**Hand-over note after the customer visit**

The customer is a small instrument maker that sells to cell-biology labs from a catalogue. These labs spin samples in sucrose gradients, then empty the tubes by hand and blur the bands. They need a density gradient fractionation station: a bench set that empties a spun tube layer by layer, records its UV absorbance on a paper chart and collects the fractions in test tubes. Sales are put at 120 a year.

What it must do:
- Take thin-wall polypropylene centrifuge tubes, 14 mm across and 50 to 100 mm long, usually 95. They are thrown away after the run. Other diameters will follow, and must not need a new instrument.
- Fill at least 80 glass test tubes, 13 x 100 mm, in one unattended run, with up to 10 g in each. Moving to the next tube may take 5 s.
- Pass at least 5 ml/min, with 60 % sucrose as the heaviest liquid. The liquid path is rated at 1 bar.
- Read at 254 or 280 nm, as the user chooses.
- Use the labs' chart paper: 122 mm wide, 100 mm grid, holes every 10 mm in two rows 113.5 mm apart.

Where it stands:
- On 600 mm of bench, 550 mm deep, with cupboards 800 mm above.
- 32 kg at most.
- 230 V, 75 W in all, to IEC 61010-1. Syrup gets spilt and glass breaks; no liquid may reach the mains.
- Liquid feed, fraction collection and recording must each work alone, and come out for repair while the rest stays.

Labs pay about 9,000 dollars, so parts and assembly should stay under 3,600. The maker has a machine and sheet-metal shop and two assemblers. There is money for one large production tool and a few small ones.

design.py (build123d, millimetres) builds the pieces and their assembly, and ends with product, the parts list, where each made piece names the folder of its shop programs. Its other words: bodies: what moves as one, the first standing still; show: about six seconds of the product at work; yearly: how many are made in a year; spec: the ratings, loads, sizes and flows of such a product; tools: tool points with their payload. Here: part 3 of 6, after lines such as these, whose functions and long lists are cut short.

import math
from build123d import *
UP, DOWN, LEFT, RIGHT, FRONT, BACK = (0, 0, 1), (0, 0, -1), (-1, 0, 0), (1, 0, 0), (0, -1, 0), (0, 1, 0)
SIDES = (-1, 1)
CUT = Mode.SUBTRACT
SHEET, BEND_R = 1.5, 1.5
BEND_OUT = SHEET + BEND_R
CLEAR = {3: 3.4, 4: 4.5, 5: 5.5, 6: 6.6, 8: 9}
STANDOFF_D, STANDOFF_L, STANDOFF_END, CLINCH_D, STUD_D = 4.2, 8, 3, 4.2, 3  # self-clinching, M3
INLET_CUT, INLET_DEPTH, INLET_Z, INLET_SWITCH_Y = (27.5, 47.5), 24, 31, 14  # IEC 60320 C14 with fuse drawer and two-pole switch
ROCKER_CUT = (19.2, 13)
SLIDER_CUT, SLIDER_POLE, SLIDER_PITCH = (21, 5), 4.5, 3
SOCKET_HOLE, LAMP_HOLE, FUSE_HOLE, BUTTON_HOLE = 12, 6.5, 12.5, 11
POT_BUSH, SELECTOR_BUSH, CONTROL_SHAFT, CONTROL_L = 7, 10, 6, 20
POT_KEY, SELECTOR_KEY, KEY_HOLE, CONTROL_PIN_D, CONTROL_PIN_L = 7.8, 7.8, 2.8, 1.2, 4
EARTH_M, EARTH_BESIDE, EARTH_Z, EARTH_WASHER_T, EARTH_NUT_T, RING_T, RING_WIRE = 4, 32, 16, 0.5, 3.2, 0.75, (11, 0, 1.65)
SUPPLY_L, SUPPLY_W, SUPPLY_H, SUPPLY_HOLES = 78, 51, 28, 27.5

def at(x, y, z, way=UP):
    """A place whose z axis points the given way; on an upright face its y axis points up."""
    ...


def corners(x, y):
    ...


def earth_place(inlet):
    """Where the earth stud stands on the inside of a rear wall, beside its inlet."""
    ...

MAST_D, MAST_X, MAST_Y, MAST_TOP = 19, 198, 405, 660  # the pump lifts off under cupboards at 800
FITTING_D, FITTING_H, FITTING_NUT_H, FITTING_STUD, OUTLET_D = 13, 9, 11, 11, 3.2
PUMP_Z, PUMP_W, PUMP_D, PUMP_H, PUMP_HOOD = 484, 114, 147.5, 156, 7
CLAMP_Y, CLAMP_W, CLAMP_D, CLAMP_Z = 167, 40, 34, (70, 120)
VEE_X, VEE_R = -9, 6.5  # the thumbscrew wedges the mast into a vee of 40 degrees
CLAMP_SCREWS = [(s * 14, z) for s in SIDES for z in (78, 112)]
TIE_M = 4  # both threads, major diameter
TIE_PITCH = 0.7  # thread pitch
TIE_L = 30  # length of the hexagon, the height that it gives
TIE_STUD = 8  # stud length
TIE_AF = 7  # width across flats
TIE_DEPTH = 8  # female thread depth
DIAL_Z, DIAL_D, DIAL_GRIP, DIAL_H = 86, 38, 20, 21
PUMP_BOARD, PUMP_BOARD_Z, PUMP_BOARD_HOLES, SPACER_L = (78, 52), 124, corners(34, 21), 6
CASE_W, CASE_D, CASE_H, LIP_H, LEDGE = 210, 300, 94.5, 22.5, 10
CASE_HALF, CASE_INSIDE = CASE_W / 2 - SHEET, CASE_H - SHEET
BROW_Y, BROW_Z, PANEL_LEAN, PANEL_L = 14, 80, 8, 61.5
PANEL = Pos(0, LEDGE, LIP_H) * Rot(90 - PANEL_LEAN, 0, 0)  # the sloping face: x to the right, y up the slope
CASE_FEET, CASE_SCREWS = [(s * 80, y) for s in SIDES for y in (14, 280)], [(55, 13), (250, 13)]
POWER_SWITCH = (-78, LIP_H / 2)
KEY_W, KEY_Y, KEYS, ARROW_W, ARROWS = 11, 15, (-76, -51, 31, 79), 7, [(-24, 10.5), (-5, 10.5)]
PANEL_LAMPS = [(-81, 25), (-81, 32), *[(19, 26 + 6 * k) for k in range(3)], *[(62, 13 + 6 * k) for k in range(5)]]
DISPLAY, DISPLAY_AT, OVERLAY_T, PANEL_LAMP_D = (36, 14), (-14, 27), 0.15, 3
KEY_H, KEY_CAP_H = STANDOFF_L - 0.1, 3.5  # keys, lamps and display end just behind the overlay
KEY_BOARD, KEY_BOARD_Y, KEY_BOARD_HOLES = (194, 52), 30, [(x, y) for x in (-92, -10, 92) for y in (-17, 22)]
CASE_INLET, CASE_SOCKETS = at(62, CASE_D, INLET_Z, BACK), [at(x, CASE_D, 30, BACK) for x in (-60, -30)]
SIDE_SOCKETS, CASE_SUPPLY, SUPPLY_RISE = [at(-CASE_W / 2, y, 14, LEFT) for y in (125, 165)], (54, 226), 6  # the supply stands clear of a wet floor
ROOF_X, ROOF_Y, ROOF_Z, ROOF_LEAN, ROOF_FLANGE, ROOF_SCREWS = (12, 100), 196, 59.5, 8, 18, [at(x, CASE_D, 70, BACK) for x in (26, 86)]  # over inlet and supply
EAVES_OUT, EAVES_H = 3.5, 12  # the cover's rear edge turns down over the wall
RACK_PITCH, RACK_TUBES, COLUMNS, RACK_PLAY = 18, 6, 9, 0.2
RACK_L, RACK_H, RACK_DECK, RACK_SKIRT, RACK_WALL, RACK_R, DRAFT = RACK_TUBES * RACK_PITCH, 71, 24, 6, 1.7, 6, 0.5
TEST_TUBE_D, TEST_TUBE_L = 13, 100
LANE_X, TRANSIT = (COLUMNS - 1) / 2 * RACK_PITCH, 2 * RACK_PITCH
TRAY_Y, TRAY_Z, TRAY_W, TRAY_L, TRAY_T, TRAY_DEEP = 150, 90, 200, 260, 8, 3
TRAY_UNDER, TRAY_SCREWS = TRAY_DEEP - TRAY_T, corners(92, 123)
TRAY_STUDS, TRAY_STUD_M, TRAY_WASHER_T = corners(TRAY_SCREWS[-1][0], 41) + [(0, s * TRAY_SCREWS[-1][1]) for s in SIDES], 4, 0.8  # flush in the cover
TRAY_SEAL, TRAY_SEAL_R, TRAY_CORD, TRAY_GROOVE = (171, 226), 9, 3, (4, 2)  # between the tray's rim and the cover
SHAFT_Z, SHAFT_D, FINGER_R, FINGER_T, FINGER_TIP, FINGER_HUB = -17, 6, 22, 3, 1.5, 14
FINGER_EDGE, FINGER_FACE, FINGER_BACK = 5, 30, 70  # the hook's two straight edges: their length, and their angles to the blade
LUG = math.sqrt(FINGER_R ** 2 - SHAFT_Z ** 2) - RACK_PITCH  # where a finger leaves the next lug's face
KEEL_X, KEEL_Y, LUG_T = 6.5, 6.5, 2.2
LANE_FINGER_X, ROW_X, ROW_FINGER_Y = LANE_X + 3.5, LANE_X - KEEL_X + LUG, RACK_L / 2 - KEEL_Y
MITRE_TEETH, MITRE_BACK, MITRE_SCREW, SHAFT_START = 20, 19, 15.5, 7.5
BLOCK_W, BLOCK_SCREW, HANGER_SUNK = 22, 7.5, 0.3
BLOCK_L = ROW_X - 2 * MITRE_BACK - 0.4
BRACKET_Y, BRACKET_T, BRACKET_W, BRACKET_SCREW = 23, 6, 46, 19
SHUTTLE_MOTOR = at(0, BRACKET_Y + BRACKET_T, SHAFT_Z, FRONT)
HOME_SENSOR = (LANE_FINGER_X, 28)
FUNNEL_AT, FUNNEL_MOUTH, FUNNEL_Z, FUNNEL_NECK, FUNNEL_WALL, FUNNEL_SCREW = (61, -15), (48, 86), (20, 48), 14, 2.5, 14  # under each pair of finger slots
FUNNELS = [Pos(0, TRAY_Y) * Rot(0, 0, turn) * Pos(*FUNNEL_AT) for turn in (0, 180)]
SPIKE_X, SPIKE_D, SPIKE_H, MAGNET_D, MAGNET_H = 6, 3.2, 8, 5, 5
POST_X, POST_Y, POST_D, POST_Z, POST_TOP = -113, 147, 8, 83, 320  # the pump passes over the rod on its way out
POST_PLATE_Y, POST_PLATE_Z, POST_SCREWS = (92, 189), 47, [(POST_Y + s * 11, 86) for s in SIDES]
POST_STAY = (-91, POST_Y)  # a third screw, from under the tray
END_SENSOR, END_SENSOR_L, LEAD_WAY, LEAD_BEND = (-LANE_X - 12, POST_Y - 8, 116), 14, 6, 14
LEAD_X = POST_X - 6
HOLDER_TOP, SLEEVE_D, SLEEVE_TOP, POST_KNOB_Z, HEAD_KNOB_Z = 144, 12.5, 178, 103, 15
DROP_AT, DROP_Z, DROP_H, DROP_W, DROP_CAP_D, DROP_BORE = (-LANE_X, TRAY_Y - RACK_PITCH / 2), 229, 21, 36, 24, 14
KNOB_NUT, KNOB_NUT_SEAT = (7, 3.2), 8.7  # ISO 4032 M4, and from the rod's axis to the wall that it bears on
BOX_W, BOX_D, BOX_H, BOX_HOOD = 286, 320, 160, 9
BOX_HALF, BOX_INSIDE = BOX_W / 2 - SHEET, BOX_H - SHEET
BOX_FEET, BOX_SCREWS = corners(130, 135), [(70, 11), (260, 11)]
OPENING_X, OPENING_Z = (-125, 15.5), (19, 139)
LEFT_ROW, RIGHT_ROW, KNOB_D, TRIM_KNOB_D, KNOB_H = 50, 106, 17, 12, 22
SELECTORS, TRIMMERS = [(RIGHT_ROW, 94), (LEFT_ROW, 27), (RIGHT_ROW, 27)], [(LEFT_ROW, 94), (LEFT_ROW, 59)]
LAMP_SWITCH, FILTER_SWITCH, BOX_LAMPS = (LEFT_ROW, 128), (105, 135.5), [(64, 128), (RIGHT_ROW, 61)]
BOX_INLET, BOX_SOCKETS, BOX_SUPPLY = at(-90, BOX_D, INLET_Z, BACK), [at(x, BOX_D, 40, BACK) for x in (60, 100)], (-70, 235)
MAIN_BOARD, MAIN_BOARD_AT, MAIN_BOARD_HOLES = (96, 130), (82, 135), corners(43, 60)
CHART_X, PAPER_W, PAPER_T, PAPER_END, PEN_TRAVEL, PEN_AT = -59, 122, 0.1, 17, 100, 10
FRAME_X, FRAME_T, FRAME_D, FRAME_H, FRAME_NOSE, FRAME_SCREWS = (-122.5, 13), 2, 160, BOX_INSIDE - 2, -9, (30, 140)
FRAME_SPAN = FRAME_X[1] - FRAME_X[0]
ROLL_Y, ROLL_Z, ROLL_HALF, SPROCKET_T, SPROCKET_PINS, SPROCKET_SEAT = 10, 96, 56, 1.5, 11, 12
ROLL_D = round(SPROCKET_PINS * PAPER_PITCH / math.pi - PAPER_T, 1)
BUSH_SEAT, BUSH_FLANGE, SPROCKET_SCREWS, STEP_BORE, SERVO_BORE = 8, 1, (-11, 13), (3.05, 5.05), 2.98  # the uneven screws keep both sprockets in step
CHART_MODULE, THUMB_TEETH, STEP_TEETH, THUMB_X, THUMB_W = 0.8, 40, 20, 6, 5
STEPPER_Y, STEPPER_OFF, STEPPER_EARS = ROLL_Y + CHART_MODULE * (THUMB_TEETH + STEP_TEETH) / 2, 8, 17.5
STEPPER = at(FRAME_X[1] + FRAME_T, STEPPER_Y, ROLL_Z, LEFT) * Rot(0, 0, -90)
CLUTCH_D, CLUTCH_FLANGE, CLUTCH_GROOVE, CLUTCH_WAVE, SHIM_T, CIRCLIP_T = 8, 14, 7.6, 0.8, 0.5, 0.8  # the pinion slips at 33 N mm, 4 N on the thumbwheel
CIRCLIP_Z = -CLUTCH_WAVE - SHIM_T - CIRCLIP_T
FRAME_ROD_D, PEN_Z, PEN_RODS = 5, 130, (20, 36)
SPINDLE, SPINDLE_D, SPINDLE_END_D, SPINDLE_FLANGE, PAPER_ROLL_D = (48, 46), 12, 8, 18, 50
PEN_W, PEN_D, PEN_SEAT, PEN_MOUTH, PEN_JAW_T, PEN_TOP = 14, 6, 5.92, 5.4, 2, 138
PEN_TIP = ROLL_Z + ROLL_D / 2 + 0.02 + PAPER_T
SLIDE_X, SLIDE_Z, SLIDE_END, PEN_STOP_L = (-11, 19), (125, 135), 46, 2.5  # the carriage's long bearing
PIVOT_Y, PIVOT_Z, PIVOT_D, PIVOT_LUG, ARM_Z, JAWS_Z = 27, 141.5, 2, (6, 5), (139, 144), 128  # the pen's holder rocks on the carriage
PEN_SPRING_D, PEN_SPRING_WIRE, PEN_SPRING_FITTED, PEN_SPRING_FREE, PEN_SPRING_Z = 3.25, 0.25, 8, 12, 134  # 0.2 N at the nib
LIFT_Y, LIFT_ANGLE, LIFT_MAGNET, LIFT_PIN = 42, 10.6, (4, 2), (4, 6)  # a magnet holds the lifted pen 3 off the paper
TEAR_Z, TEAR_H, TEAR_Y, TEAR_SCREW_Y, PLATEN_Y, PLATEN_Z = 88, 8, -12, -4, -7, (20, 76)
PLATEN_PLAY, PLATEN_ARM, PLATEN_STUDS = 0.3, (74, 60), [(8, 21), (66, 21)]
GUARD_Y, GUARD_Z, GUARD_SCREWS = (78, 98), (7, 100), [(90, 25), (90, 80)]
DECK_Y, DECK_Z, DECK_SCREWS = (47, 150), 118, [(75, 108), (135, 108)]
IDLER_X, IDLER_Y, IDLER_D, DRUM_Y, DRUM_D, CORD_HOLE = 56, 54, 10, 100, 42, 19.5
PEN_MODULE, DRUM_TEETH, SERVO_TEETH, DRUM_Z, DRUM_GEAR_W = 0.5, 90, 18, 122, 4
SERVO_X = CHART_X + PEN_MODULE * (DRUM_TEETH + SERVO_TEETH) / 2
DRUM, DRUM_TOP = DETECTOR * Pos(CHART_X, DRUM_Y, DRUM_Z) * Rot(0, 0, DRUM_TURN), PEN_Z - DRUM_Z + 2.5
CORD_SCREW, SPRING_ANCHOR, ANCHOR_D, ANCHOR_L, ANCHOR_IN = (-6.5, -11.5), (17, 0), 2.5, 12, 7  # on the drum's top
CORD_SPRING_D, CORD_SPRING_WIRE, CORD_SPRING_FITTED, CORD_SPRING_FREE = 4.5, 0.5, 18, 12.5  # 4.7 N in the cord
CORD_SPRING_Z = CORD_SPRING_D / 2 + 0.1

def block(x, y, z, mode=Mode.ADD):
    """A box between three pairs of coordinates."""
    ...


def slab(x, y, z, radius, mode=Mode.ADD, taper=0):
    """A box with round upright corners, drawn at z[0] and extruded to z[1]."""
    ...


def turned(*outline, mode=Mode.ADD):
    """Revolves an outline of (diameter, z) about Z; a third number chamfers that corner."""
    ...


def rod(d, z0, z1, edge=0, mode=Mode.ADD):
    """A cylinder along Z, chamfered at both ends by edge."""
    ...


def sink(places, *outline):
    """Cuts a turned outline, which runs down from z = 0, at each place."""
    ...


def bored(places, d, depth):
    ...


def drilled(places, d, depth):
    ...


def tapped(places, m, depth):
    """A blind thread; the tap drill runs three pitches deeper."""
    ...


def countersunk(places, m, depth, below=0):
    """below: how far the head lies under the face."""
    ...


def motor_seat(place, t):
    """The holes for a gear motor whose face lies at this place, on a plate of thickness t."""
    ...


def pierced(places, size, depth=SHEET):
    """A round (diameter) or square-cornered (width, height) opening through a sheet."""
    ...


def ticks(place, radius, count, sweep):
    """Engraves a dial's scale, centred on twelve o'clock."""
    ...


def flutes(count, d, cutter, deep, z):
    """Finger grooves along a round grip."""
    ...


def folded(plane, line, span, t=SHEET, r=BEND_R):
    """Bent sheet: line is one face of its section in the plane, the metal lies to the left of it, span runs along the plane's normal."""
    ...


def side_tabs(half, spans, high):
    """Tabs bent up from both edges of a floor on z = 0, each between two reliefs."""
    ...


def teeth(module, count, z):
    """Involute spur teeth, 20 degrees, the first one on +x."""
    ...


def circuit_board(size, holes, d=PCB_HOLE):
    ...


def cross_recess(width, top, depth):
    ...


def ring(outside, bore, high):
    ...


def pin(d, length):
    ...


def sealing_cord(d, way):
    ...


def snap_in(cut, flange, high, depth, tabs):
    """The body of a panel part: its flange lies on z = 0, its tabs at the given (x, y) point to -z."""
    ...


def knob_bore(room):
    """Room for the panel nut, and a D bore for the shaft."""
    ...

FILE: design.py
def make_tie_standoff():
    up, down = (Align.CENTER, Align.CENTER, Align.MIN), (Align.CENTER, Align.CENTER, Align.MAX)
    with BuildPart() as standoff:
        Cylinder(0.59 * TIE_AF, TIE_L, align=up)
        chamfer(standoff.edges().filter_by(GeomType.CIRCLE), 0.08 * TIE_AF)  # turned ends, which cut the hexagon's corners
        with BuildSketch():
            RegularPolygon(TIE_AF / 2, 6, major_radius=False, rotation=30)
        extrude(amount=TIE_L, mode=Mode.INTERSECT)
        with Locations((0, 0, TIE_L)):
            Cylinder(TIE_M / 2, TIE_DEPTH, align=down, mode=Mode.SUBTRACT)  # female thread, at its major diameter
        Cylinder(TIE_M / 2 - 0.65 * TIE_PITCH, 1.5 * TIE_PITCH, align=down)  # undercut
        with Locations((0, 0, -1.5 * TIE_PITCH)):
            Cylinder(TIE_M / 2, TIE_STUD - 1.5 * TIE_PITCH, align=down)  # stud
        chamfer(standoff.edges().group_by(Axis.Z)[0], 0.6 * TIE_PITCH)
    return standoff.part


def make_mast_clamp():
    with BuildPart() as clamp:
        slab((-CLAMP_W / 2, CLAMP_W / 2), (PUMP_D, PUMP_D + CLAMP_D), CLAMP_Z, 2)
        with BuildSketch(Pos(0, CLAMP_Y, CLAMP_Z[0])):
            bore = (MAST_D + 0.1) / 2
            lean = math.acos((bore - VEE_R) / -VEE_X)
            flank = [(x - r * math.cos(lean), r * math.sin(lean)) for x, r in ((0, bore), (VEE_X, VEE_R))]
            Polygon(*flank, *[(x, -y) for x, y in flank[::-1]], align=None)
            Circle(bore)
            with Locations((VEE_X, 0)):
                Circle(VEE_R)
        extrude(amount=CLAMP_Z[1] - CLAMP_Z[0], mode=CUT)
        tapped([at(x, PUMP_D, z, FRONT) for x, z in CLAMP_SCREWS], 4, 8)
        bored([at(CLAMP_W / 2, CLAMP_Y, sum(CLAMP_Z) / 2, RIGHT)], 5, CLAMP_W / 2)
    return clamp.part


def make_dial():
    with BuildPart() as dial:
        turned((0, 2), (DIAL_D, 2), (DIAL_D, 4), (DIAL_GRIP + 3, 8), (DIAL_GRIP, DIAL_H + 2, 1), (0, DIAL_H + 2))
        knob_bore(13)
        flutes(18, DIAL_GRIP + 1.5, 2.4, 1.2, (10, DIAL_H + 2))
        with Locations(Rot(0, 0, 150) * Pos(0, DIAL_D / 2 - 2, 5)):  # index
            Box(0.8, 6, 3, mode=CUT)
    return dial.part


def make_fuse_holder():
    with BuildPart() as holder:
        snap_in(FUSE_HOLE, 14, 4, 24, [(-3, 0), (3, 0)])
        block((-4, 4), (-0.5, 0.5), (3, 4), CUT)
    return holder.part


def make_push_button():
    with BuildPart() as button:
        snap_in(BUTTON_HOLE, 15, 2, 14, [(-3, 0), (3, 0)])
        rod(11, 0, 5, 0.8)
    return button.part


def make_pump_board():
    return circuit_board(PUMP_BOARD, PUMP_BOARD_HOLES)


# Fraction collector


def panel_openings():
    pierced([Pos(x, KEY_Y) for x in KEYS], (KEY_W + 0.6, KEY_W + 0.6))
    pierced([Pos(*p) * Rot(0, 0, 45) for p in ARROWS], (ARROW_W + 0.6, ARROW_W + 0.6))
    pierced([Pos(*p) for p in PANEL_LAMPS], PANEL_LAMP_D + 0.3)
    pierced([Pos(*DISPLAY_AT)], (DISPLAY[0] + 0.6, DISPLAY[1] + 0.6))


def make_collector_base():
    top = (PANEL * Pos(0, PANEL_L)).position
    with BuildPart() as base:
        folded(Plane.YZ, [(top.Y, top.Z), (LEDGE, LIP_H), (0, LIP_H), (0, 0), (CASE_D, 0), (CASE_D, CASE_INSIDE - BEND_R)], (-CASE_HALF, CASE_HALF))
        side_tabs(CASE_HALF, [(y - 15, y + 15) for y, _ in CASE_SCREWS], 20)
        pierced([at(s * CASE_HALF, y, z, (s, 0, 0)) for s in SIDES for y, z in CASE_SCREWS] + [Pos(x, y, SHEET) for x, y in CASE_FEET], CLINCH_D)
        pierced([p * Pos(0, 0, SHEET) for p in FUNNELS], (FUNNEL_NECK + 0.6, FUNNEL_NECK + 0.6))
        pierced([p * Pos(0, s * FUNNEL_SCREW, SHEET) for p in FUNNELS for s in SIDES], CLEAR[3])
        pierced([Pos(CASE_SUPPLY[0] + s * SUPPLY_HOLES, CASE_SUPPLY[1], SHEET) for s in SIDES], CLEAR[3])
        pierced([at(POWER_SWITCH[0], 0, POWER_SWITCH[1], FRONT)], ROCKER_CUT)
        pierced([CASE_INLET], INLET_CUT)
        pierced(CASE_SOCKETS, SOCKET_HOLE)
        pierced([earth_place(CASE_INLET)], EARTH_M)
        pierced([at(x, CASE_D, 68, BACK) for x in range(-90, 1, 9)], (3, 18))  # vents
        pierced(ROOF_SCREWS, CLEAR[3])
        pierced([PANEL * Pos(-x, KEY_BOARD_Y + y) for x, y in KEY_BOARD_HOLES], STANDOFF_D)
        with Locations(PANEL):
            panel_openings()
    return base.part


def make_overlay():
    """One closed film, bonded all over the panel: the keys are pressed through it, and lamps and display shine through it."""
    with BuildPart() as overlay:
        slab((2 - CASE_HALF, CASE_HALF - 2), (3, PANEL_L - 2), (-OVERLAY_T, 0), 1.5)
    return overlay.part


def make_collector_cover():
    half, brow = CASE_W / 2, CASE_HALF - BEND_R - 1
    with BuildPart() as cover:
        folded(Plane.XZ, [(half, 0), (half, CASE_H), (-half, CASE_H), (-half, 0)], (-CASE_D, 0))
        with BuildSketch(Plane.YZ):  # the cheeks slope with the panel
            Polygon((0, LIP_H), (BROW_Y, CASE_H - BEND_OUT), (BROW_Y, CASE_H), (0, CASE_H), align=None)
        extrude(amount=half, both=True, mode=CUT)
        block((-brow - 1, brow + 1), (0, BROW_Y + BEND_OUT + 1), (CASE_INSIDE, CASE_H), CUT)
        folded(Plane.YZ, [(BROW_Y + 10, CASE_H), (BROW_Y, CASE_H), (BROW_Y, BROW_Z)], (0.5 - brow, brow - 0.5))
        folded(Plane.YZ, [(CASE_D + EAVES_OUT, CASE_H - EAVES_H), (CASE_D + EAVES_OUT, CASE_H), (CASE_D - 10, CASE_H)], (0.5 - brow, brow - 0.5))
        slab((-LANE_X - 10, LANE_X + 10), (TRAY_Y - RACK_L - 1, TRAY_Y + RACK_L + 1), (CASE_INSIDE, CASE_H), 4, CUT)
        pierced([Pos(x, TRAY_Y + y, CASE_H) for x, y in TRAY_SCREWS], CLEAR[5])
        pierced([Pos(x, TRAY_Y + y, CASE_H) for x, y in TRAY_STUDS], TRAY_STUD_M)
        pierced([at(s * half, y, z, (s, 0, 0)) for s in SIDES for y, z in CASE_SCREWS] + [at(-half, y, z, LEFT) for y, z in POST_SCREWS] + [Pos(*POST_STAY, CASE_H)], CLEAR[3])
        pierced(SIDE_SOCKETS, SOCKET_HOLE)
    return cover.part


def make_mains_roof():
    """It slopes to the front, and sheds drips beyond the inlet's tabs and the supply."""
    wall = CASE_D - SHEET
    low = ROOF_Z - (wall - ROOF_Y) * math.tan(math.radians(ROOF_LEAN))
    with BuildPart() as roof:
        folded(Plane.YZ, [(ROOF_Y, low), (wall, ROOF_Z), (wall, ROOF_Z + ROOF_FLANGE)], ROOF_X)
        pierced([p * Pos(0, 0, -SHEET) for p in ROOF_SCREWS], CLINCH_D)
    return roof.part


def shuttle_places():
    """For the right and left lane, then the front and rear row: each shaft's apex, with z along the shaft and y up."""
    lanes = [at(0, 0, SHAFT_Z, way) for way in (RIGHT, LEFT)]
    return lanes + [at(s * ROW_X, 0, SHAFT_Z, (0, -s, 0)) for s in (1, -1)]


def block_screws():
    return [(p * Pos(s * BLOCK_SCREW, 0, ROW_X / 2)).position for p in shuttle_places() for s in SIDES]


def hanger_screws():
    return [(p.X, p.Y) for p in block_screws()] + [(s * BRACKET_SCREW, BRACKET_Y + BRACKET_T / 2) for s in SIDES] + [HOME_SENSOR]


def make_tray():
    x, y, reach = COLUMNS * RACK_PITCH / 2 + 0.2, RACK_L + 0.2, FINGER_R - 2.5
    with BuildPart() as tray:
        slab((-TRAY_W / 2, TRAY_W / 2), (-TRAY_L / 2, TRAY_L / 2), (TRAY_UNDER, TRAY_DEEP), 4)
        slab((-x, x), (-y, y), (0, TRAY_DEEP), RACK_R - 0.5, CUT)
        for s in SIDES:  # the fingers rise through these slots
            slab((s * LANE_FINGER_X - 2, s * LANE_FINGER_X + 2), (-reach, reach), (TRAY_UNDER, 0), 1.6, CUT)
            slab((s * ROW_X - reach, s * ROW_X + reach), (-s * ROW_FINGER_Y - 2, -s * ROW_FINGER_Y + 2), (TRAY_UNDER, 0), 1.6, CUT)
        countersunk([Pos(*p) for p in hanger_screws()], 3, -TRAY_UNDER, HANGER_SUNK)
        bored([Pos(POST_STAY[0], POST_STAY[1] - TRAY_Y, TRAY_DEEP)], 3.2, TRAY_T)
        bored([Pos(*p, TRAY_DEEP) for p in TRAY_SCREWS], CLEAR[5], TRAY_T)
        bored([Pos(*p, TRAY_DEEP) for p in TRAY_STUDS], CLEAR[TRAY_STUD_M], TRAY_T)
        with BuildSketch(Plane.XY.offset(TRAY_DEEP)):  # the seal's groove
            for more, mode in ((TRAY_GROOVE[0], Mode.ADD), (-TRAY_GROOVE[0], CUT)):
                RectangleRounded(TRAY_SEAL[0] + more, TRAY_SEAL[1] + more, TRAY_SEAL_R + more / 2, mode=mode)
        extrude(amount=-TRAY_GROOVE[1], mode=CUT)
    return tray.part


def make_tray_seal():
    """It is stretched round its groove's inner wall."""
    play = TRAY_GROOVE[0] - TRAY_CORD
    with BuildSketch() as inside:
        RectangleRounded(TRAY_SEAL[0] - play, TRAY_SEAL[1] - play, TRAY_SEAL_R - play / 2)
    return sealing_cord(TRAY_CORD, inside.wire())


def make_drip_funnel():
    """Catches what runs through two of the tray's slots, and leads it out through the floor at z = 0."""
    neck, rim = FUNNEL_Z
    with BuildPart() as funnel:
        slab((-4, 4), (-FUNNEL_SCREW - 4, FUNNEL_SCREW + 4), (SHEET, 12), 3)
        for wall, mode in ((0, Mode.ADD), (FUNNEL_WALL, CUT)):
            half = FUNNEL_NECK / 2 - wall
            slab((-half, half), (-half, half), (-4, neck), 4 - wall, mode)
            with BuildSketch(Plane.XY.offset(neck)):
                RectangleRounded(2 * half, 2 * half, 4 - wall)
            with BuildSketch(Plane.XY.offset(rim)):
                RectangleRounded(FUNNEL_MOUTH[0] - 2 * wall, FUNNEL_MOUTH[1] - 2 * wall, 6 - wall)
            loft(mode=mode)
        bored([at(0, s * FUNNEL_SCREW, SHEET, DOWN) for s in SIDES], 2.3, 9)
    return funnel.part


def rack_stations():
    return [(k - (RACK_TUBES - 1) / 2) * RACK_PITCH for k in range(RACK_TUBES)]


def rack_window(s):
    """The drain window in each end."""
    with BuildSketch(Plane(at(0, s * (RACK_L / 2 - 4), RACK_DECK + 3, (0, s, 0)))) as window:
        Rectangle(9, 4)
    return extrude(window.sketch, amount=30, taper=-1, mode=Mode.PRIVATE)


def magnet_places():
    """Every rack has the sockets; only the red one has magnets in them."""
    return [Pos(0, rack_stations()[k], RACK_DECK - 2 - MAGNET_H) for k in (0, -1)]

def make_rack():
    """It stands on its lugs: those on the left are pushed in the left lane, those on the right in the right lane, and a keel on each side shifts the rows."""
    x, y, under = (RACK_PITCH - RACK_PLAY) / 2, (RACK_L - RACK_PLAY) / 2, RACK_DECK - 2
    with BuildPart() as hollow:
        slab((RACK_WALL - x, x - RACK_WALL), (RACK_WALL - y, y - RACK_WALL), (0, under), RACK_R - RACK_WALL, taper=DRAFT)
        slab((-12, 12), (4.3 - y, y - 4.3), (0, RACK_SKIRT), 0, taper=1)
        slab((-5.6, 5.6), (-y - 5, y + 5), (0, RACK_SKIRT), 0, taper=1)
        for s in SIDES:
            for k in range(-2, RACK_TUBES - 2):
                face = s * (k * RACK_PITCH + LUG)
                slab((-s * 14, -s * 0.5), (face, face + s * (LUG_T if k < RACK_TUBES - 3 else 5)), (0, under), 0, CUT, -DRAFT)
            slab((-s * 14, -s * KEEL_X), (s * (KEEL_Y - 2), s * (KEEL_Y + 2)), (0, under), 0, CUT, -DRAFT)
    with BuildPart() as rack:
        for end in (0, RACK_H):
            slab((-x, x), (-y, y), (RACK_DECK, end), RACK_R, taper=DRAFT)
        add(hollow.part, mode=CUT)
        for middle in rack_stations():
            slab((-6.7, 6.7), (middle - 6.9, middle + 6.9), (RACK_DECK, RACK_H), RACK_R - 1.5, CUT, -DRAFT)
        add([rack_window(s) for s in SIDES], mode=CUT)
        with Locations((0, 0, RACK_H)):
            with GridLocations(2 * SPIKE_X, RACK_PITCH, 2, RACK_TUBES - 1):  # the spikes lead the tubes in
                Cone(SPIKE_D / 2, 0.6, SPIKE_H, align=(Align.CENTER, Align.CENTER, Align.MIN))
        with Locations(*magnet_places()):
            Cone(3.6, 3.7, MAGNET_H, align=(Align.CENTER, Align.CENTER, Align.MIN))
            Cylinder(MAGNET_D / 2 - 0.04, MAGNET_H, align=(Align.CENTER, Align.CENTER, Align.MIN), mode=CUT)
    return rack.part


def make_test_tube():
    with BuildPart() as tube:
        for d, mode in ((TEST_TUBE_D, Mode.ADD), (TEST_TUBE_D - 1.6, CUT)):
            with Locations((0, 0, TEST_TUBE_D / 2)):
                Sphere(d / 2, arc_size2=0, align=(Align.CENTER, Align.CENTER, Align.MAX), mode=mode)
            rod(d, TEST_TUBE_D / 2, TEST_TUBE_L, mode=mode)
    return tube.part


def make_bearing_block():
    """The shaft runs along z; y points up to the tray."""
    top = TRAY_UNDER - SHAFT_Z
    with BuildPart() as bearing:
        block((-BLOCK_W / 2, BLOCK_W / 2), (-8, top), (-BLOCK_L / 2, BLOCK_L / 2))
        rod(SHAFT_D + 0.1, -BLOCK_L, BLOCK_L, mode=CUT)
        tapped([at(s * BLOCK_SCREW, top, 0, BACK) for s in SIDES], 3, 8.5)
    return bearing.part


def shuttle_shaft(end, flats):
    """It starts beside the apex at z = 0; the set screws bear on flats at these heights."""
    with BuildPart() as shaft:
        rod(SHAFT_D, SHAFT_START, end, 0.4)
        for z in flats:
            block((-3, 3), (2.5, 3), (z - 2.5, z + 2.5), CUT)
    return shaft.part


def make_lane_shaft():
    return shuttle_shaft(LANE_FINGER_X + 9, (MITRE_SCREW, ROW_X - MITRE_SCREW, LANE_FINGER_X + 4.5))


def make_row_shaft():
    return shuttle_shaft(ROW_FINGER_Y + 9, (MITRE_SCREW, ROW_FINGER_Y + 4.5))


def make_finger():
    """The blade points along +x about z = 0, and turns toward +y, where the set screw is. It is hooked, so that only its nose meets a rack, and pushes level."""
    ray = lambda length, angle: Vector(length, 0).rotate(Axis.Z, angle)
    on_hub = lambda p, s: ray(FINGER_HUB / 2, math.degrees(math.atan2(p.Y, p.X) + s * math.acos(FINGER_HUB / 2 / p.length)))
    nose = Vector(FINGER_R - FINGER_TIP / 2, 0)
    face, back = nose + ray(FINGER_TIP / 2, FINGER_FACE + 90), nose + ray(FINGER_TIP / 2, FINGER_BACK - 90)
    throat, heel = face - ray(FINGER_EDGE, FINGER_FACE), back - ray(FINGER_EDGE, FINGER_BACK)
    with BuildPart() as finger:
        with BuildSketch() as blade:
            with BuildLine():
                Polyline(on_hub(throat, 1), throat, face)
                ThreePointArc(face, (FINGER_R, 0), back)
                Polyline(back, heel, on_hub(heel, -1))
                ThreePointArc(on_hub(heel, -1), (-FINGER_HUB / 2, 0), on_hub(throat, 1))
            make_face()
            fillet([blade.vertices().sort_by_distance(corner)[0] for corner in (throat, heel)], 2)
        extrude(amount=FINGER_T / 2, both=True)
        rod(FINGER_HUB, 0, 7.5)
        rod(SHAFT_D, -FINGER_T, 10, mode=CUT)
        bored([at(0, FINGER_HUB / 2, 4.5, BACK)], 3, FINGER_HUB / 2)
    return finger.part


def make_mitre_gear():
    """Module 1; the apex is at the origin, the hub on +z, and the set screw on +y, a quarter pitch off a tooth."""
    cone, step = MITRE_TEETH / 2, 360 / MITRE_TEETH
    flank = [(0.84, 0.275), (1, 0.225), (1.15, 0.08)]  # radius over the pitch radius, half thickness in pitches
    outline = [(r, (k + 0.25 + s * half) * step) for k in range(MITRE_TEETH) for s in SIDES for r, half in flank[::-s]]
    section = lambda z: Face(Wire.make_polygon([(z * r * math.cos(math.radians(a)), z * r * math.sin(math.radians(a)), z) for r, a in outline]))
    with BuildPart() as gear:
        loft([section(7), section(cone + 1)], ruled=True)
        turned((0, 7.8), (12.4, 7.8), (14.6, 6.7), (21.4, 9.3), (18, cone + 1), (0, cone + 1), mode=Mode.INTERSECT)
        rod(FINGER_HUB, cone, MITRE_BACK)
        rod(SHAFT_D, 0, MITRE_BACK, mode=CUT)
        bored([at(0, FINGER_HUB / 2, MITRE_SCREW, BACK)], 3, FINGER_HUB / 2)
    return gear.part


def make_motor_bracket():
    with BuildPart() as bracket:
        block((-BRACKET_W / 2, BRACKET_W / 2), (BRACKET_Y, BRACKET_Y + BRACKET_T), (SHAFT_Z - 22, TRAY_UNDER))
        motor_seat(SHUTTLE_MOTOR, BRACKET_T)
        tapped([Pos(s * BRACKET_SCREW, BRACKET_Y + BRACKET_T / 2, TRAY_UNDER) for s in SIDES], 3, 8.5)
    return bracket.part


def make_home_sensor():
    """It hangs from the tray at z = 0; the right lane's finger rests in its slot."""
    level = SHAFT_Z - TRAY_UNDER
    with BuildPart() as sensor:
        block((-6, 6), (-4, 4), (level - 3, 0))
        block((-6, 6), (-11, -4), (level - 3, level + 3))
        block((-2.5, 2.5), (-11, -4), (level - 3, level + 3), CUT)
        bored([Pos(0, 0, 0)], 3, 8)
    return sensor.part


def make_post_plate():
    with BuildPart() as plate:
        slab(POST_PLATE_Y, (POST_PLATE_Z, CASE_INSIDE - 1), (0, SHEET), 2)
        pierced([Pos(y, z, SHEET) for y, z in POST_SCREWS], CLEAR[3])
    return plate.part


def knob_seat(x, y, z):
    """Beside the rod at (x, y): the way for a knob's screw from the left, and a slot from the rear for its nut, which the screw drives against the outer wall."""
    across, thick = (size + 0.3 for size in KNOB_NUT)
    with BuildSketch(Plane(at(x - KNOB_NUT_SEAT, y, z, RIGHT))) as slot:
        RegularPolygon(across / 2, 6, major_radius=False)
        Rectangle(20, across, align=(Align.MIN, Align.CENTER))
    extrude(slot.sketch, amount=thick, mode=CUT)
    bored([at(x, y, z, RIGHT)], CLEAR[4], 20)


def make_post_holder():
    """It carries the drop head's rod, and over the rim the Hall switch that stops the run at the red rack's magnet."""
    back = -CASE_W / 2 - SHEET
    with BuildPart() as holder:
        slab((POST_X - 14, back), (POST_Y - 17, POST_Y + 17), (POST_Z - 3, HOLDER_TOP - 8), 3)
        slab((POST_X - 10, back), (POST_Y - 11, POST_Y + 11), (HOLDER_TOP - 8, HOLDER_TOP), 3)
        slab((back - 6, END_SENSOR[0]), (POST_Y - 34, POST_Y + 12), (CASE_H, HOLDER_TOP - 11), 3)
        for top in (HOLDER_TOP, HOLDER_TOP - 11):
            fillet(holder.faces().filter_by_position(Axis.Z, top, top).edges().filter_by(lambda edge: top == HOLDER_TOP or edge.center().X > END_SENSOR[0] - 2), 2)
        with Locations(at(POST_X, POST_Y - 17, POST_KNOB_Z - 6, FRONT)):
            Cylinder(5, 3)
        with Locations((POST_X, POST_Y, (HOLDER_TOP + SLEEVE_TOP) / 2)):
            Cylinder(SLEEVE_D / 2, SLEEVE_TOP - HOLDER_TOP)
        bored([Pos(POST_X, POST_Y, SLEEVE_TOP)], POST_D + 0.3, SLEEVE_TOP - POST_Z)
        bored([at(back, y, z, RIGHT) for y, z in POST_SCREWS] + [at(*POST_STAY, CASE_H, DOWN)], 2.3, 12)
        knob_seat(POST_X, POST_Y, POST_KNOB_Z)
        x, y, z = END_SENSOR
        bored([at(x, y, z, RIGHT)], 8.1, END_SENSOR_L)
        bored([at(x, y, z, RIGHT)], LEAD_WAY, x - LEAD_X - LEAD_BEND)  # the switch's lead bends down inside the holder
        with BuildSketch(Plane.YZ.offset(LEAD_X + LEAD_BEND)):
            with Locations((y, z)):
                Circle(LEAD_WAY / 2)
        revolve(axis=Axis((LEAD_X + LEAD_BEND, y, z - LEAD_BEND), FRONT), revolution_arc=90, mode=CUT)
        bored([at(LEAD_X, y, POST_Z - 3, DOWN)], LEAD_WAY, z - LEAD_BEND - POST_Z + 3)
    return holder.part


def make_drop_rod():
    return pin(POST_D, POST_TOP - POST_Z)


def make_drop_head():
    """The drop falls along z from the cap through the counter."""
    x, y = POST_X - DROP_AT[0], POST_Y - DROP_AT[1]
    with BuildPart() as head:
        slab((-DROP_W / 2, DROP_W / 2), (-DROP_W / 2, DROP_W / 2), (0, DROP_H), 2.5)
        slab((x - 12, -DROP_W / 2 + 3), (y - 12, y + 12), (0, DROP_H), 2.5)
        rod(DROP_CAP_D, DROP_H - 1, DROP_H + 6, 0.5)
        sink([at(0, 0, 0, DOWN)], (28.2, 0), (28.2, -10), (DROP_BORE, -10), (DROP_BORE, -DROP_H - 6), (0, -DROP_H - 6))
        bored([Pos(x, y, DROP_H)], POST_D + 0.3, DROP_H)
        knob_seat(x, y, HEAD_KNOB_Z)
        bored([at(x - 12, -2, 5, LEFT)], 4, -x)  # the counter's lead
    return head.part


def make_drop_cap():
    """Its spigot is knurled, and its bore grips the line."""
    bore = OUTLET_D - 0.1
    with BuildPart() as cap:
        turned((bore, -8), (DROP_BORE + 0.06, -8, 0.6), (DROP_BORE + 0.06, 0), (DROP_CAP_D, 0, 0.5), (DROP_CAP_D, 5, 1), (bore, 5))
    return cap.part


def knob_screw(d, high, length):
    """Knurled knob on an M4 stud; the tip is at z = 0."""
    with BuildPart() as screw:
        turned((0, 0), (4, 0, 0.5), (4, length), (d, length, 0.8), (d, length + high, 0.8), (0, length + high))
        flutes(12, d, 2, 0.5, (length, length + high))
    return screw.part


def tapping_screw(length):
    with BuildPart() as screw:
        turned((0, -length), (2.9, 2.3 - length), (2.9, 0), (5.5, 0), (5.5, 2.4, 1), (0, 2.4))
        cross_recess(3, 2.4, 1.4)
    return screw.part


def key_switch(cap, turn=0):
    """A 6 x 6 tactile switch with gull-wing leads, and the cap on its stem."""
    with BuildPart() as key:
        block((-3, 3), (-3, 3), (0, 3.5))
        for x, y in corners(3.75, 2.25):
            block((x - 0.8, x + 0.8), (y - 0.35, y + 0.35), (0, 0.3))
        rod(3.5, 3.5, KEY_H - KEY_CAP_H)
        with BuildSketch(Plane.XY.offset(KEY_H - KEY_CAP_H)):
            RectangleRounded(cap, cap, 0.8, rotation=turn)
        extrude(amount=KEY_CAP_H)
    return key.part


def board_part(size, high):
    """A lamp or display that stands on the board and shows through the panel."""
    with BuildPart() as part:
        if isinstance(size, tuple):
            slab((-size[0] / 2, size[0] / 2), (-size[1] / 2, size[1] / 2), (0, high), 0.8)
        else:
            rod(size, 0, high, 0.5)
    return part.part


def make_collector_board():
    return circuit_board(KEY_BOARD, KEY_BOARD_HOLES)


# Absorbance detector and recorder


def frame_feet():
    return [(x, y) for x in (FRAME_X[0] + 10, FRAME_X[1] - 10) for y in FRAME_SCREWS]


def box_feet():
    return [(x, BOX_D / 2 + y) for x, y in BOX_FEET]


def make_detector_chassis():
    face, wall = lambda x, z: at(x, 0, z, FRONT), lambda x, z: at(x, BOX_D, z, BACK)
    with BuildPart() as chassis:
        folded(Plane.YZ, [(0, BOX_INSIDE - 0.3), (0, 0), (BOX_D, 0), (BOX_D, BOX_INSIDE - 0.3)], (-BOX_HALF, BOX_HALF))
        fillet(chassis.edges().filter_by(Axis.Y).group_by(Axis.Z)[-1], BEND_R)
        side_tabs(BOX_HALF, [(y - 25, y + 25) for y, _ in BOX_SCREWS], 18)
        block(OPENING_X, (0, SHEET), OPENING_Z, CUT)
        pierced([at(s * BOX_HALF, y, z, (s, 0, 0)) for s in SIDES for y, z in BOX_SCREWS] + [Pos(x, y, SHEET) for x, y in box_feet()], CLINCH_D)
        pierced([earth_place(BOX_INLET)], EARTH_M)
        pierced([Pos(x, y, SHEET) for x, y in frame_feet() + [(BOX_SUPPLY[0] + s * SUPPLY_HOLES, BOX_SUPPLY[1]) for s in SIDES]], CLEAR[3])
        pierced([Pos(MAIN_BOARD_AT[0] + x, MAIN_BOARD_AT[1] + y, SHEET) for x, y in MAIN_BOARD_HOLES], STANDOFF_D)
        for places, bush, key in ((SELECTORS, SELECTOR_BUSH, SELECTOR_KEY), (TRIMMERS, POT_BUSH, POT_KEY)):
            pierced([face(x, z) for x, z in places], bush + 0.3)
            pierced([face(x + key, z) for x, z in places], KEY_HOLE)
        for place in SELECTORS:
            ticks(face(*place), KNOB_D / 2 + 2.5, 10, 270)
        pierced([face(*LAMP_SWITCH)], ROCKER_CUT[::-1])
        pierced([face(*FILTER_SWITCH)], SLIDER_CUT)
        pierced([face(*p) for p in BOX_LAMPS], LAMP_HOLE)
        pierced([BOX_INLET], INLET_CUT)
        pierced(BOX_SOCKETS, SOCKET_HOLE)
        pierced([wall(x, 120) for x in range(-90, 91, 12)], (4, 36))  # vents
    return chassis.part


def make_detector_cover():
    half = BOX_W / 2
    with BuildPart() as cover:
        folded(Plane.XZ, [(half, -2), (half, BOX_H), (-half, BOX_H), (-half, -2)], (-BOX_D - 1, BOX_HOOD))
        pierced([at(s * half, y, z, (s, 0, 0)) for s in SIDES for y, z in BOX_SCREWS], CLEAR[3])
    return cover.part


def frame_rods():
    return [(y, PEN_Z) for y in PEN_RODS]


def frame_side(inner, s):
    """A side plate of the recorder: its inner face is at x = inner, its outer face looks toward s; the nose reaches out through the panel."""
    outer, way = inner + s * FRAME_T, (s, 0, 0)
    line = [(outer - s * 20, SHEET), (outer, SHEET), (outer, FRAME_H)]
    folded(Plane.XZ, line[::s], (-FRAME_D, -3), FRAME_T, FRAME_T)
    block((inner, outer), (FRAME_NOSE, 3), (OPENING_Z[0] + 1, ROLL_Z + 20))
    pierced([Pos(inner - s * 10, y, SHEET + FRAME_T) for y in FRAME_SCREWS] + [at(outer, TEAR_SCREW_Y, TEAR_Z, way)], CLINCH_D, FRAME_T)
    pierced([at(outer, y, z, way) for y, z in frame_rods() + GUARD_SCREWS + DECK_SCREWS], CLEAR[3], FRAME_T)
    pierced([at(outer, y, z, way) for y, z in PLATEN_STUDS], STUD_D, FRAME_T)
    pierced([at(outer, ROLL_Y, ROLL_Z, way)], BUSH_SEAT, FRAME_T)


def make_left_frame():
    with BuildPart() as plate:
        frame_side(FRAME_X[0], -1)
    return plate.part


def make_right_frame():
    with BuildPart() as plate:
        frame_side(FRAME_X[1], 1)
        pierced([STEPPER * Pos(0, 0, FRAME_T)], 9.5, FRAME_T)
        pierced([STEPPER * Pos(s * STEPPER_EARS, -STEPPER_OFF, FRAME_T) for s in SIDES], CLINCH_D, FRAME_T)
    return plate.part


def make_platen():
    """Its arms carry the paper roll and hang on four studs: lifted a little, it draws out to the front for a new roll."""
    left, right, (end, high) = FRAME_X[0] + PLATEN_PLAY, FRAME_X[1] - PLATEN_PLAY, PLATEN_ARM
    with BuildPart() as platen:
        folded(Plane.XY, [(left, end), (left, PLATEN_Y), (right, PLATEN_Y), (right, end)], PLATEN_Z)
        block(FRAME_X, (PLATEN_Y + 8, end), (high, PLATEN_Z[1]), CUT)
        with BuildSketch(Plane.YZ):
            for (y, z), d, way in [(p, STUD_D, -1) for p in PLATEN_STUDS] + [(SPINDLE, SPINDLE_END_D, 1)]:
                with Locations((y, z + way * (0.2 + 10))):
                    SlotCenterToCenter(20, d + 0.4, rotation=90)
        extrude(amount=BOX_W, both=True, mode=CUT)
    return platen.part


def make_paper_spindle():
    """Its shoulders lie between the platen's arms, and the flange keeps the roll in line with the sprockets; z is the detector's x."""
    left, right = FRAME_X[0] + PLATEN_PLAY, FRAME_X[1] - PLATEN_PLAY
    first, last, flange = left + SHEET + 0.3, right - SHEET - 0.3, CHART_X + PAPER_W / 2 + 0.5
    with BuildPart() as spindle:
        turned((0, left), (SPINDLE_END_D, left, 0.2), (SPINDLE_END_D, first), (SPINDLE_D, first, 0.5), (SPINDLE_D, flange), (SPINDLE_FLANGE, flange, 0.5), (SPINDLE_FLANGE, last, 0.5),
               (SPINDLE_END_D, last), (SPINDLE_END_D, right, 0.2), (0, right))
    return spindle.part


def make_guard():
    """Ties the frames, and shuts the paper's room at the rear, up to the deck."""
    (left, right), (face, end) = FRAME_X, GUARD_Y
    with BuildPart() as guard:
        folded(Plane.XY, [(left, end), (left, face), (right, face), (right, end)], (GUARD_Z[0], DECK_Z - SHEET - 1))
        for x in FRAME_X:  # clears the deck's flanges
            block((x - 5, x + 5), GUARD_Y, (GUARD_Z[1], DECK_Z), CUT)
        pierced([at(x, y, z, way) for x, way in zip(FRAME_X, (LEFT, RIGHT)) for y, z in GUARD_SCREWS], CLINCH_D)
    return guard.part


def make_tear_bar():
    left, right = FRAME_X[0] - FRAME_T - SHEET, FRAME_X[1] + FRAME_T + SHEET
    with BuildPart() as bar:
        folded(Plane.XY, [(left, -0.3), (left, TEAR_Y), (right, TEAR_Y), (right, -0.3)], (TEAR_Z - TEAR_H / 2, TEAR_Z + TEAR_H / 2))
        pierced([at(x, TEAR_SCREW_Y, TEAR_Z, way) for x, way in ((left, LEFT), (right, RIGHT))], CLEAR[3])
    return bar.part


def make_deck():
    left, right = FRAME_X
    top = lambda x, y: Pos(x, y, DECK_Z)
    with BuildPart() as deck:
        folded(Plane.XZ, [(right, DECK_Z - 16), (right, DECK_Z), (left, DECK_Z), (left, DECK_Z - 16)], (-DECK_Y[1], -DECK_Y[0]))
        pierced([at(x, y, z, way) for x, way in zip(FRAME_X, (LEFT, RIGHT)) for y, z in DECK_SCREWS], CLINCH_D)
        pierced([top(CHART_X + s * IDLER_X, IDLER_Y) for s in SIDES], 3.1)
        for place, d in ((top(CHART_X, DRUM_Y), SELECTOR_BUSH + 0.3), (top(CHART_X + SELECTOR_KEY, DRUM_Y), KEY_HOLE), (top(SERVO_X, DRUM_Y), 4.1)):
            pierced([place], d)
        pierced([top(SERVO_X, DRUM_Y + s * 4.5) for s in SIDES], 1.8)
    return deck.part


def make_chart_roller():
    """Its middle is at z = 0, and z points to the right; the thumbwheel's seat is knurled."""
    left, right = FRAME_X[0] - FRAME_T - CHART_X, FRAME_X[1] + FRAME_T - CHART_X
    seat, shoulder = SPROCKET_SEAT + 0.03, FRAME_X[1] - BUSH_FLANGE - 0.2 - CHART_X
    left_shoulder = FRAME_X[0] + BUSH_FLANGE + 0.2 - CHART_X
    with BuildPart() as roller:
        turned((0, left), (5.95, left, 0.4), (5.95, left_shoulder), (seat, left_shoulder, 0.4), (seat, -ROLL_HALF), (ROLL_D, -ROLL_HALF, 0.3), (ROLL_D, ROLL_HALF, 0.3),
               (seat, ROLL_HALF), (seat, shoulder, 0.4), (5.95, shoulder), (5.95, right, 0.4), (0, right))
        tapped([at(x, 0, end * ROLL_HALF, (0, 0, end)) for end in SIDES for x in SPROCKET_SCREWS], 3, 6)
    return roller.part


def make_sprocket():
    r = ROLL_D / 2
    with BuildPart() as sprocket:
        with BuildSketch():
            Circle(r)
            with PolarLocations(r, SPROCKET_PINS):
                Polygon((-1, -1.4), (1.7, -0.4), (1.7, 0.4), (-1, 1.4), align=None)
            Circle(SPROCKET_SEAT / 2 + 0.2, mode=CUT)
            with Locations(*[(x, 0) for x in SPROCKET_SCREWS]):
                Circle(CLEAR[3] / 2, mode=CUT)
        extrude(amount=SPROCKET_T)
    return sprocket.part


def plain_gear(module, count, wide, bore):
    with BuildPart() as gear:
        teeth(module, count, (0, wide))
        pierced([Pos(0, 0, wide)], bore, wide)
    return gear.part


def make_thumbwheel():
    return plain_gear(CHART_MODULE, THUMB_TEETH, THUMB_W, SPROCKET_SEAT - 0.04)


def make_chart_pinion():
    return plain_gear(CHART_MODULE, STEP_TEETH, THUMB_W, CLUTCH_D + 0.05)


def make_clutch_hub():
    """It slips on the stepper's flats, which drive it, up to their shoulder; retaining compound keeps it there. The pinion stands on z = 0, and a wave washer presses it against the flange."""
    end, top = CIRCLIP_Z - 1, THUMB_W + 1.5
    with BuildPart() as hub:
        turned((0, end), (CLUTCH_D, end, 0.2), (CLUTCH_D, CIRCLIP_Z), (CLUTCH_GROOVE, CIRCLIP_Z), (CLUTCH_GROOVE, CIRCLIP_Z + 1), (CLUTCH_D, CIRCLIP_Z + 1),
               (CLUTCH_D, THUMB_W), (CLUTCH_FLANGE, THUMB_W), (CLUTCH_FLANGE, top, 0.2), (0, top))
        pierced([Pos(0, 0, top)], STEP_BORE, top - end)
        sink([Pos(0, 0, top)], (5.7, 0), (5.1, -0.3), (5.1, THUMB_W - top), (0, THUMB_W - top))
    return hub.part


def make_circlip():
    """DIN 471, 8 x 0.8, on the floor of its groove."""
    with BuildPart() as clip:
        with BuildSketch():
            with Locations((0, 0.3)):
                Circle(5)
            with Locations((0, -5)):
                Rectangle(6.6, 5)
            Circle(7, mode=Mode.INTERSECT)
            Circle(CLUTCH_GROOVE / 2, mode=CUT)
            Rectangle(1.8, 8, align=(Align.CENTER, Align.MAX), mode=CUT)
            with Locations((-2.1, -5.4), (2.1, -5.4)):
                Circle(0.6, mode=CUT)
        extrude(amount=CIRCLIP_T)
    return clip.part


def make_servo_pinion():
    return plain_gear(PEN_MODULE, SERVO_TEETH, DRUM_GEAR_W + 0.5, SERVO_BORE)


def make_roller_bush():
    with BuildPart() as bush:
        turned((6.02, -FRAME_T), (BUSH_SEAT, -FRAME_T, 0.3), (BUSH_SEAT, 0), (12, 0), (12, BUSH_FLANGE), (6.02, BUSH_FLANGE))
    return bush.part


def make_stepper():
    with BuildPart() as stepper:
        with Locations((0, -STEPPER_OFF, -9.5)):
            Cylinder(14, 19)
        with BuildSketch(Plane.XY.offset(-0.8)):
            with Locations((0, -STEPPER_OFF)):
                SlotOverall(42, 7)
        extrude(amount=0.8)
        block((-7.3, 7.3), (-25, -18), (-18, -1.5))  # cover of the five leads
        rod(9, 0, 1.5)
        rod(5.1, -6, 2, mode=CUT)
        pierced([Pos(s * STEPPER_EARS, -STEPPER_OFF) for s in SIDES], 4.2, 0.8)
    return stepper.part


def make_stepper_shaft():
    with BuildPart() as shaft:
        rod(5, -5.5, 10)
        for s in SIDES:
            block((-3, 3), (s * 1.5, s * 3), (4, 10), CUT)
    return shaft.part


def make_frame_rod():
    with BuildPart() as tie:
        rod(FRAME_ROD_D, 0, FRAME_SPAN, 0.3)
        tapped([at(0, 0, 0, DOWN), at(0, 0, FRAME_SPAN)], 3, 5.5)
    return tie.part


def make_pen_stop():
    return ring(9, FRAME_ROD_D + 0.05, PEN_STOP_L)


def make_pen_carriage():
    """A long bearing on the rear rod guides it, and a fork on the front rod keeps it level; the cord is tied through the tab at its rear."""
    (front, rear), top, bore, (lug_w, lug_l) = PEN_RODS, SLIDE_Z[1], FRAME_ROD_D + 0.1, PIVOT_LUG
    with BuildPart() as carriage:
        slab(SLIDE_X, (rear - 4.5, SLIDE_END), SLIDE_Z, 1.5)
        slab((-PEN_W / 2, PEN_W / 2), (front - 1.5, rear), SLIDE_Z, 1.5)
        block((-1.5, 1.5), (rear, IDLER_Y - IDLER_D / 2 + 1.2), SLIDE_Z)
        slab((-lug_w / 2, lug_w / 2), (PIVOT_Y - lug_l / 2, PIVOT_Y + lug_l / 2), (top, ARM_Z[1]), 0.5)
        block((-PEN_W, PEN_W), (front - 2, front + 3), (PEN_Z - bore / 2, PEN_Z + bore / 2), CUT)
        bored([at(SLIDE_X[1], rear, PEN_Z, RIGHT)], bore, SLIDE_X[1] - SLIDE_X[0])
        bored([at(PEN_W / 2, IDLER_Y - IDLER_D / 2, PEN_Z, RIGHT)], 1, PEN_W)
        bored([at(PEN_W / 2, PIVOT_Y, PIVOT_Z, RIGHT)], PIVOT_D + 0.05, PEN_W)
        bored([Pos(0, rear, top)], PEN_SPRING_D + 0.75, top - PEN_SPRING_Z)
        bored([Pos(0, LIFT_Y, top)], LIFT_MAGNET[0] - 0.09, LIFT_MAGNET[1])
    return carriage.part


def make_pen_holder():
    """The pen snaps into its two long jaws from the front; the spring under its tail presses the nib on the paper."""
    half, front, (lug_w, lug_l) = PEN_W / 2, ROLL_Y - 3, PIVOT_LUG
    z = (JAWS_Z, ARM_Z[1])
    with BuildPart() as holder:
        slab((-half, half), (front, SLIDE_END), z, 1)
        block((-half, half), (PEN_RODS[0] - 3.5, SLIDE_END), (JAWS_Z, ARM_Z[0]), CUT)
        block((-PEN_MOUTH / 2, PEN_MOUTH / 2), (front, ROLL_Y), z, CUT)
        block((-2.2, 2.2), (ROLL_Y, ROLL_Y + 5), z, CUT)
        slab((PEN_JAW_T - half, half - PEN_JAW_T), (ROLL_Y + 3.5, ROLL_Y + 8), z, 2.1, CUT)
        bored([Pos(0, ROLL_Y, z[1])], PEN_SEAT, z[1] - z[0])
        slab((-lug_w / 2 - 0.1, lug_w / 2 + 0.1), (PIVOT_Y - lug_l / 2 - 2.7, PIVOT_Y + lug_l / 2 + 2.7), ARM_Z, 2.1, CUT)
        bored([at(half, PIVOT_Y, PIVOT_Z, RIGHT)], PIVOT_D - 0.02, PEN_W)
        bored([at(0, PEN_RODS[1], ARM_Z[0], DOWN)], PEN_SPRING_D + 0.75, PEN_SPRING_Z + PEN_SPRING_FITTED - ARM_Z[0])
        bored([Pos(0, LIFT_Y, ARM_Z[1])], LIFT_PIN[0] - 0.05, ARM_Z[1] - ARM_Z[0])
    return holder.part


def make_pen_spring():
    return ring(PEN_SPRING_D, PEN_SPRING_D - 2 * PEN_SPRING_WIRE, PEN_SPRING_FITTED)


def make_pen():
    """Its tip is at z = 0, and its collar lies under the jaws."""
    collar, top = JAWS_Z - PEN_TIP, PEN_TOP - PEN_TIP
    with BuildPart() as pen:
        turned((0, 0), (0.6, 0), (2, 4), (PEN_D, 7), (PEN_D, collar - 2), (PEN_D + 2, collar - 2), (PEN_D + 2, collar), (PEN_D, collar), (PEN_D, top), (0, top))
    return pen.part


def make_idler():
    groove, top, rim = PEN_Z - DECK_Z, 15.8, IDLER_D + 1
    with BuildPart() as idler:
        turned((4.1, 0.1), (rim, 0.1, 0.3), (rim, groove - 1), (IDLER_D - 0.8, groove - 1), (IDLER_D - 0.8, groove + 1), (rim, groove + 1), (rim, top, 0.3), (4.1, top))
    return idler.part


def make_cord_drum():
    """Both cords come up through the hole in its rim: one is looped under a screw, the other is tied to a spring that keeps them taut."""
    groove, rim, top = PEN_Z - DRUM_Z, DRUM_D + 1.5, 15
    with BuildPart() as drum:
        teeth(PEN_MODULE, DRUM_TEETH, (0, DRUM_GEAR_W))
        turned((0, DRUM_GEAR_W), (rim, DRUM_GEAR_W), (rim, groove - 1.5), (DRUM_D - 0.8, groove - 1.5), (DRUM_D - 0.8, groove + 1.5), (rim, groove + 1.5), (rim, DRUM_TOP),
               (16, DRUM_TOP), (16, top + 1, 0.4), (0, top + 1))
        rod(CONTROL_SHAFT + 0.02, 0, top + 1, mode=CUT)
        rod(12, 0, 2, mode=CUT)
        bored([at(0, 8, top - 2, BACK)], 3, 8)
        bored([Pos(0, -CORD_HOLE, DRUM_TOP)], 2.8, top)
        tapped([Pos(*CORD_SCREW, DRUM_TOP)], 3, 7)
        drilled([Pos(*SPRING_ANCHOR, DRUM_TOP)], ANCHOR_D, ANCHOR_IN)
    return drum.part


def make_spring_anchor():
    """A grooved pin with a neck for the spring's hook; its three ridges bite into the drum, whose top is z = 0."""
    with BuildPart() as pin:
        turned((0, -ANCHOR_IN), (ANCHOR_D, -ANCHOR_IN, 0.3), (ANCHOR_D, CORD_SPRING_Z - 0.4), (1.2, CORD_SPRING_Z - 0.4), (1.2, CORD_SPRING_Z + 0.4), (ANCHOR_D, CORD_SPRING_Z + 0.4),
               (ANCHOR_D, ANCHOR_L - ANCHOR_IN, 0.3), (0, ANCHOR_L - ANCHOR_IN))
        with BuildSketch(Plane.XY.offset(-0.5)), PolarLocations(ANCHOR_D / 2 - 0.2, 3):
            Circle(0.3)
        extrude(amount=1.5 - ANCHOR_IN)
    return pin.part


def make_cord_spring():
    """It has a hook at each end: one in the anchor's neck, one for the cord."""
    return ring(CORD_SPRING_D, CORD_SPRING_D - 2 * CORD_SPRING_WIRE, CORD_SPRING_FITTED)


def make_servo():
    with BuildPart() as servo:
        block((-5, 5), (-6, 6), (-9, 0))
        slab((-5, 5), (-6, 6), (-24, -9), 3)
        for s in SIDES:
            block((-0.75, 0.75), (s * 4.1, s * 4.4), (-26, -24))
        rod(4, 0, 0.7)
        rod(3.06, -5, 1, mode=CUT)
        bored([Pos(0, s * 4.5) for s in SIDES], 1.6, 2)
    return servo.part


def make_servo_shaft():
    with BuildPart() as shaft:
        rod(3, -4.9, 10)
        block((-2, 2), (1, 2), (2, 10), CUT)
    return shaft.part
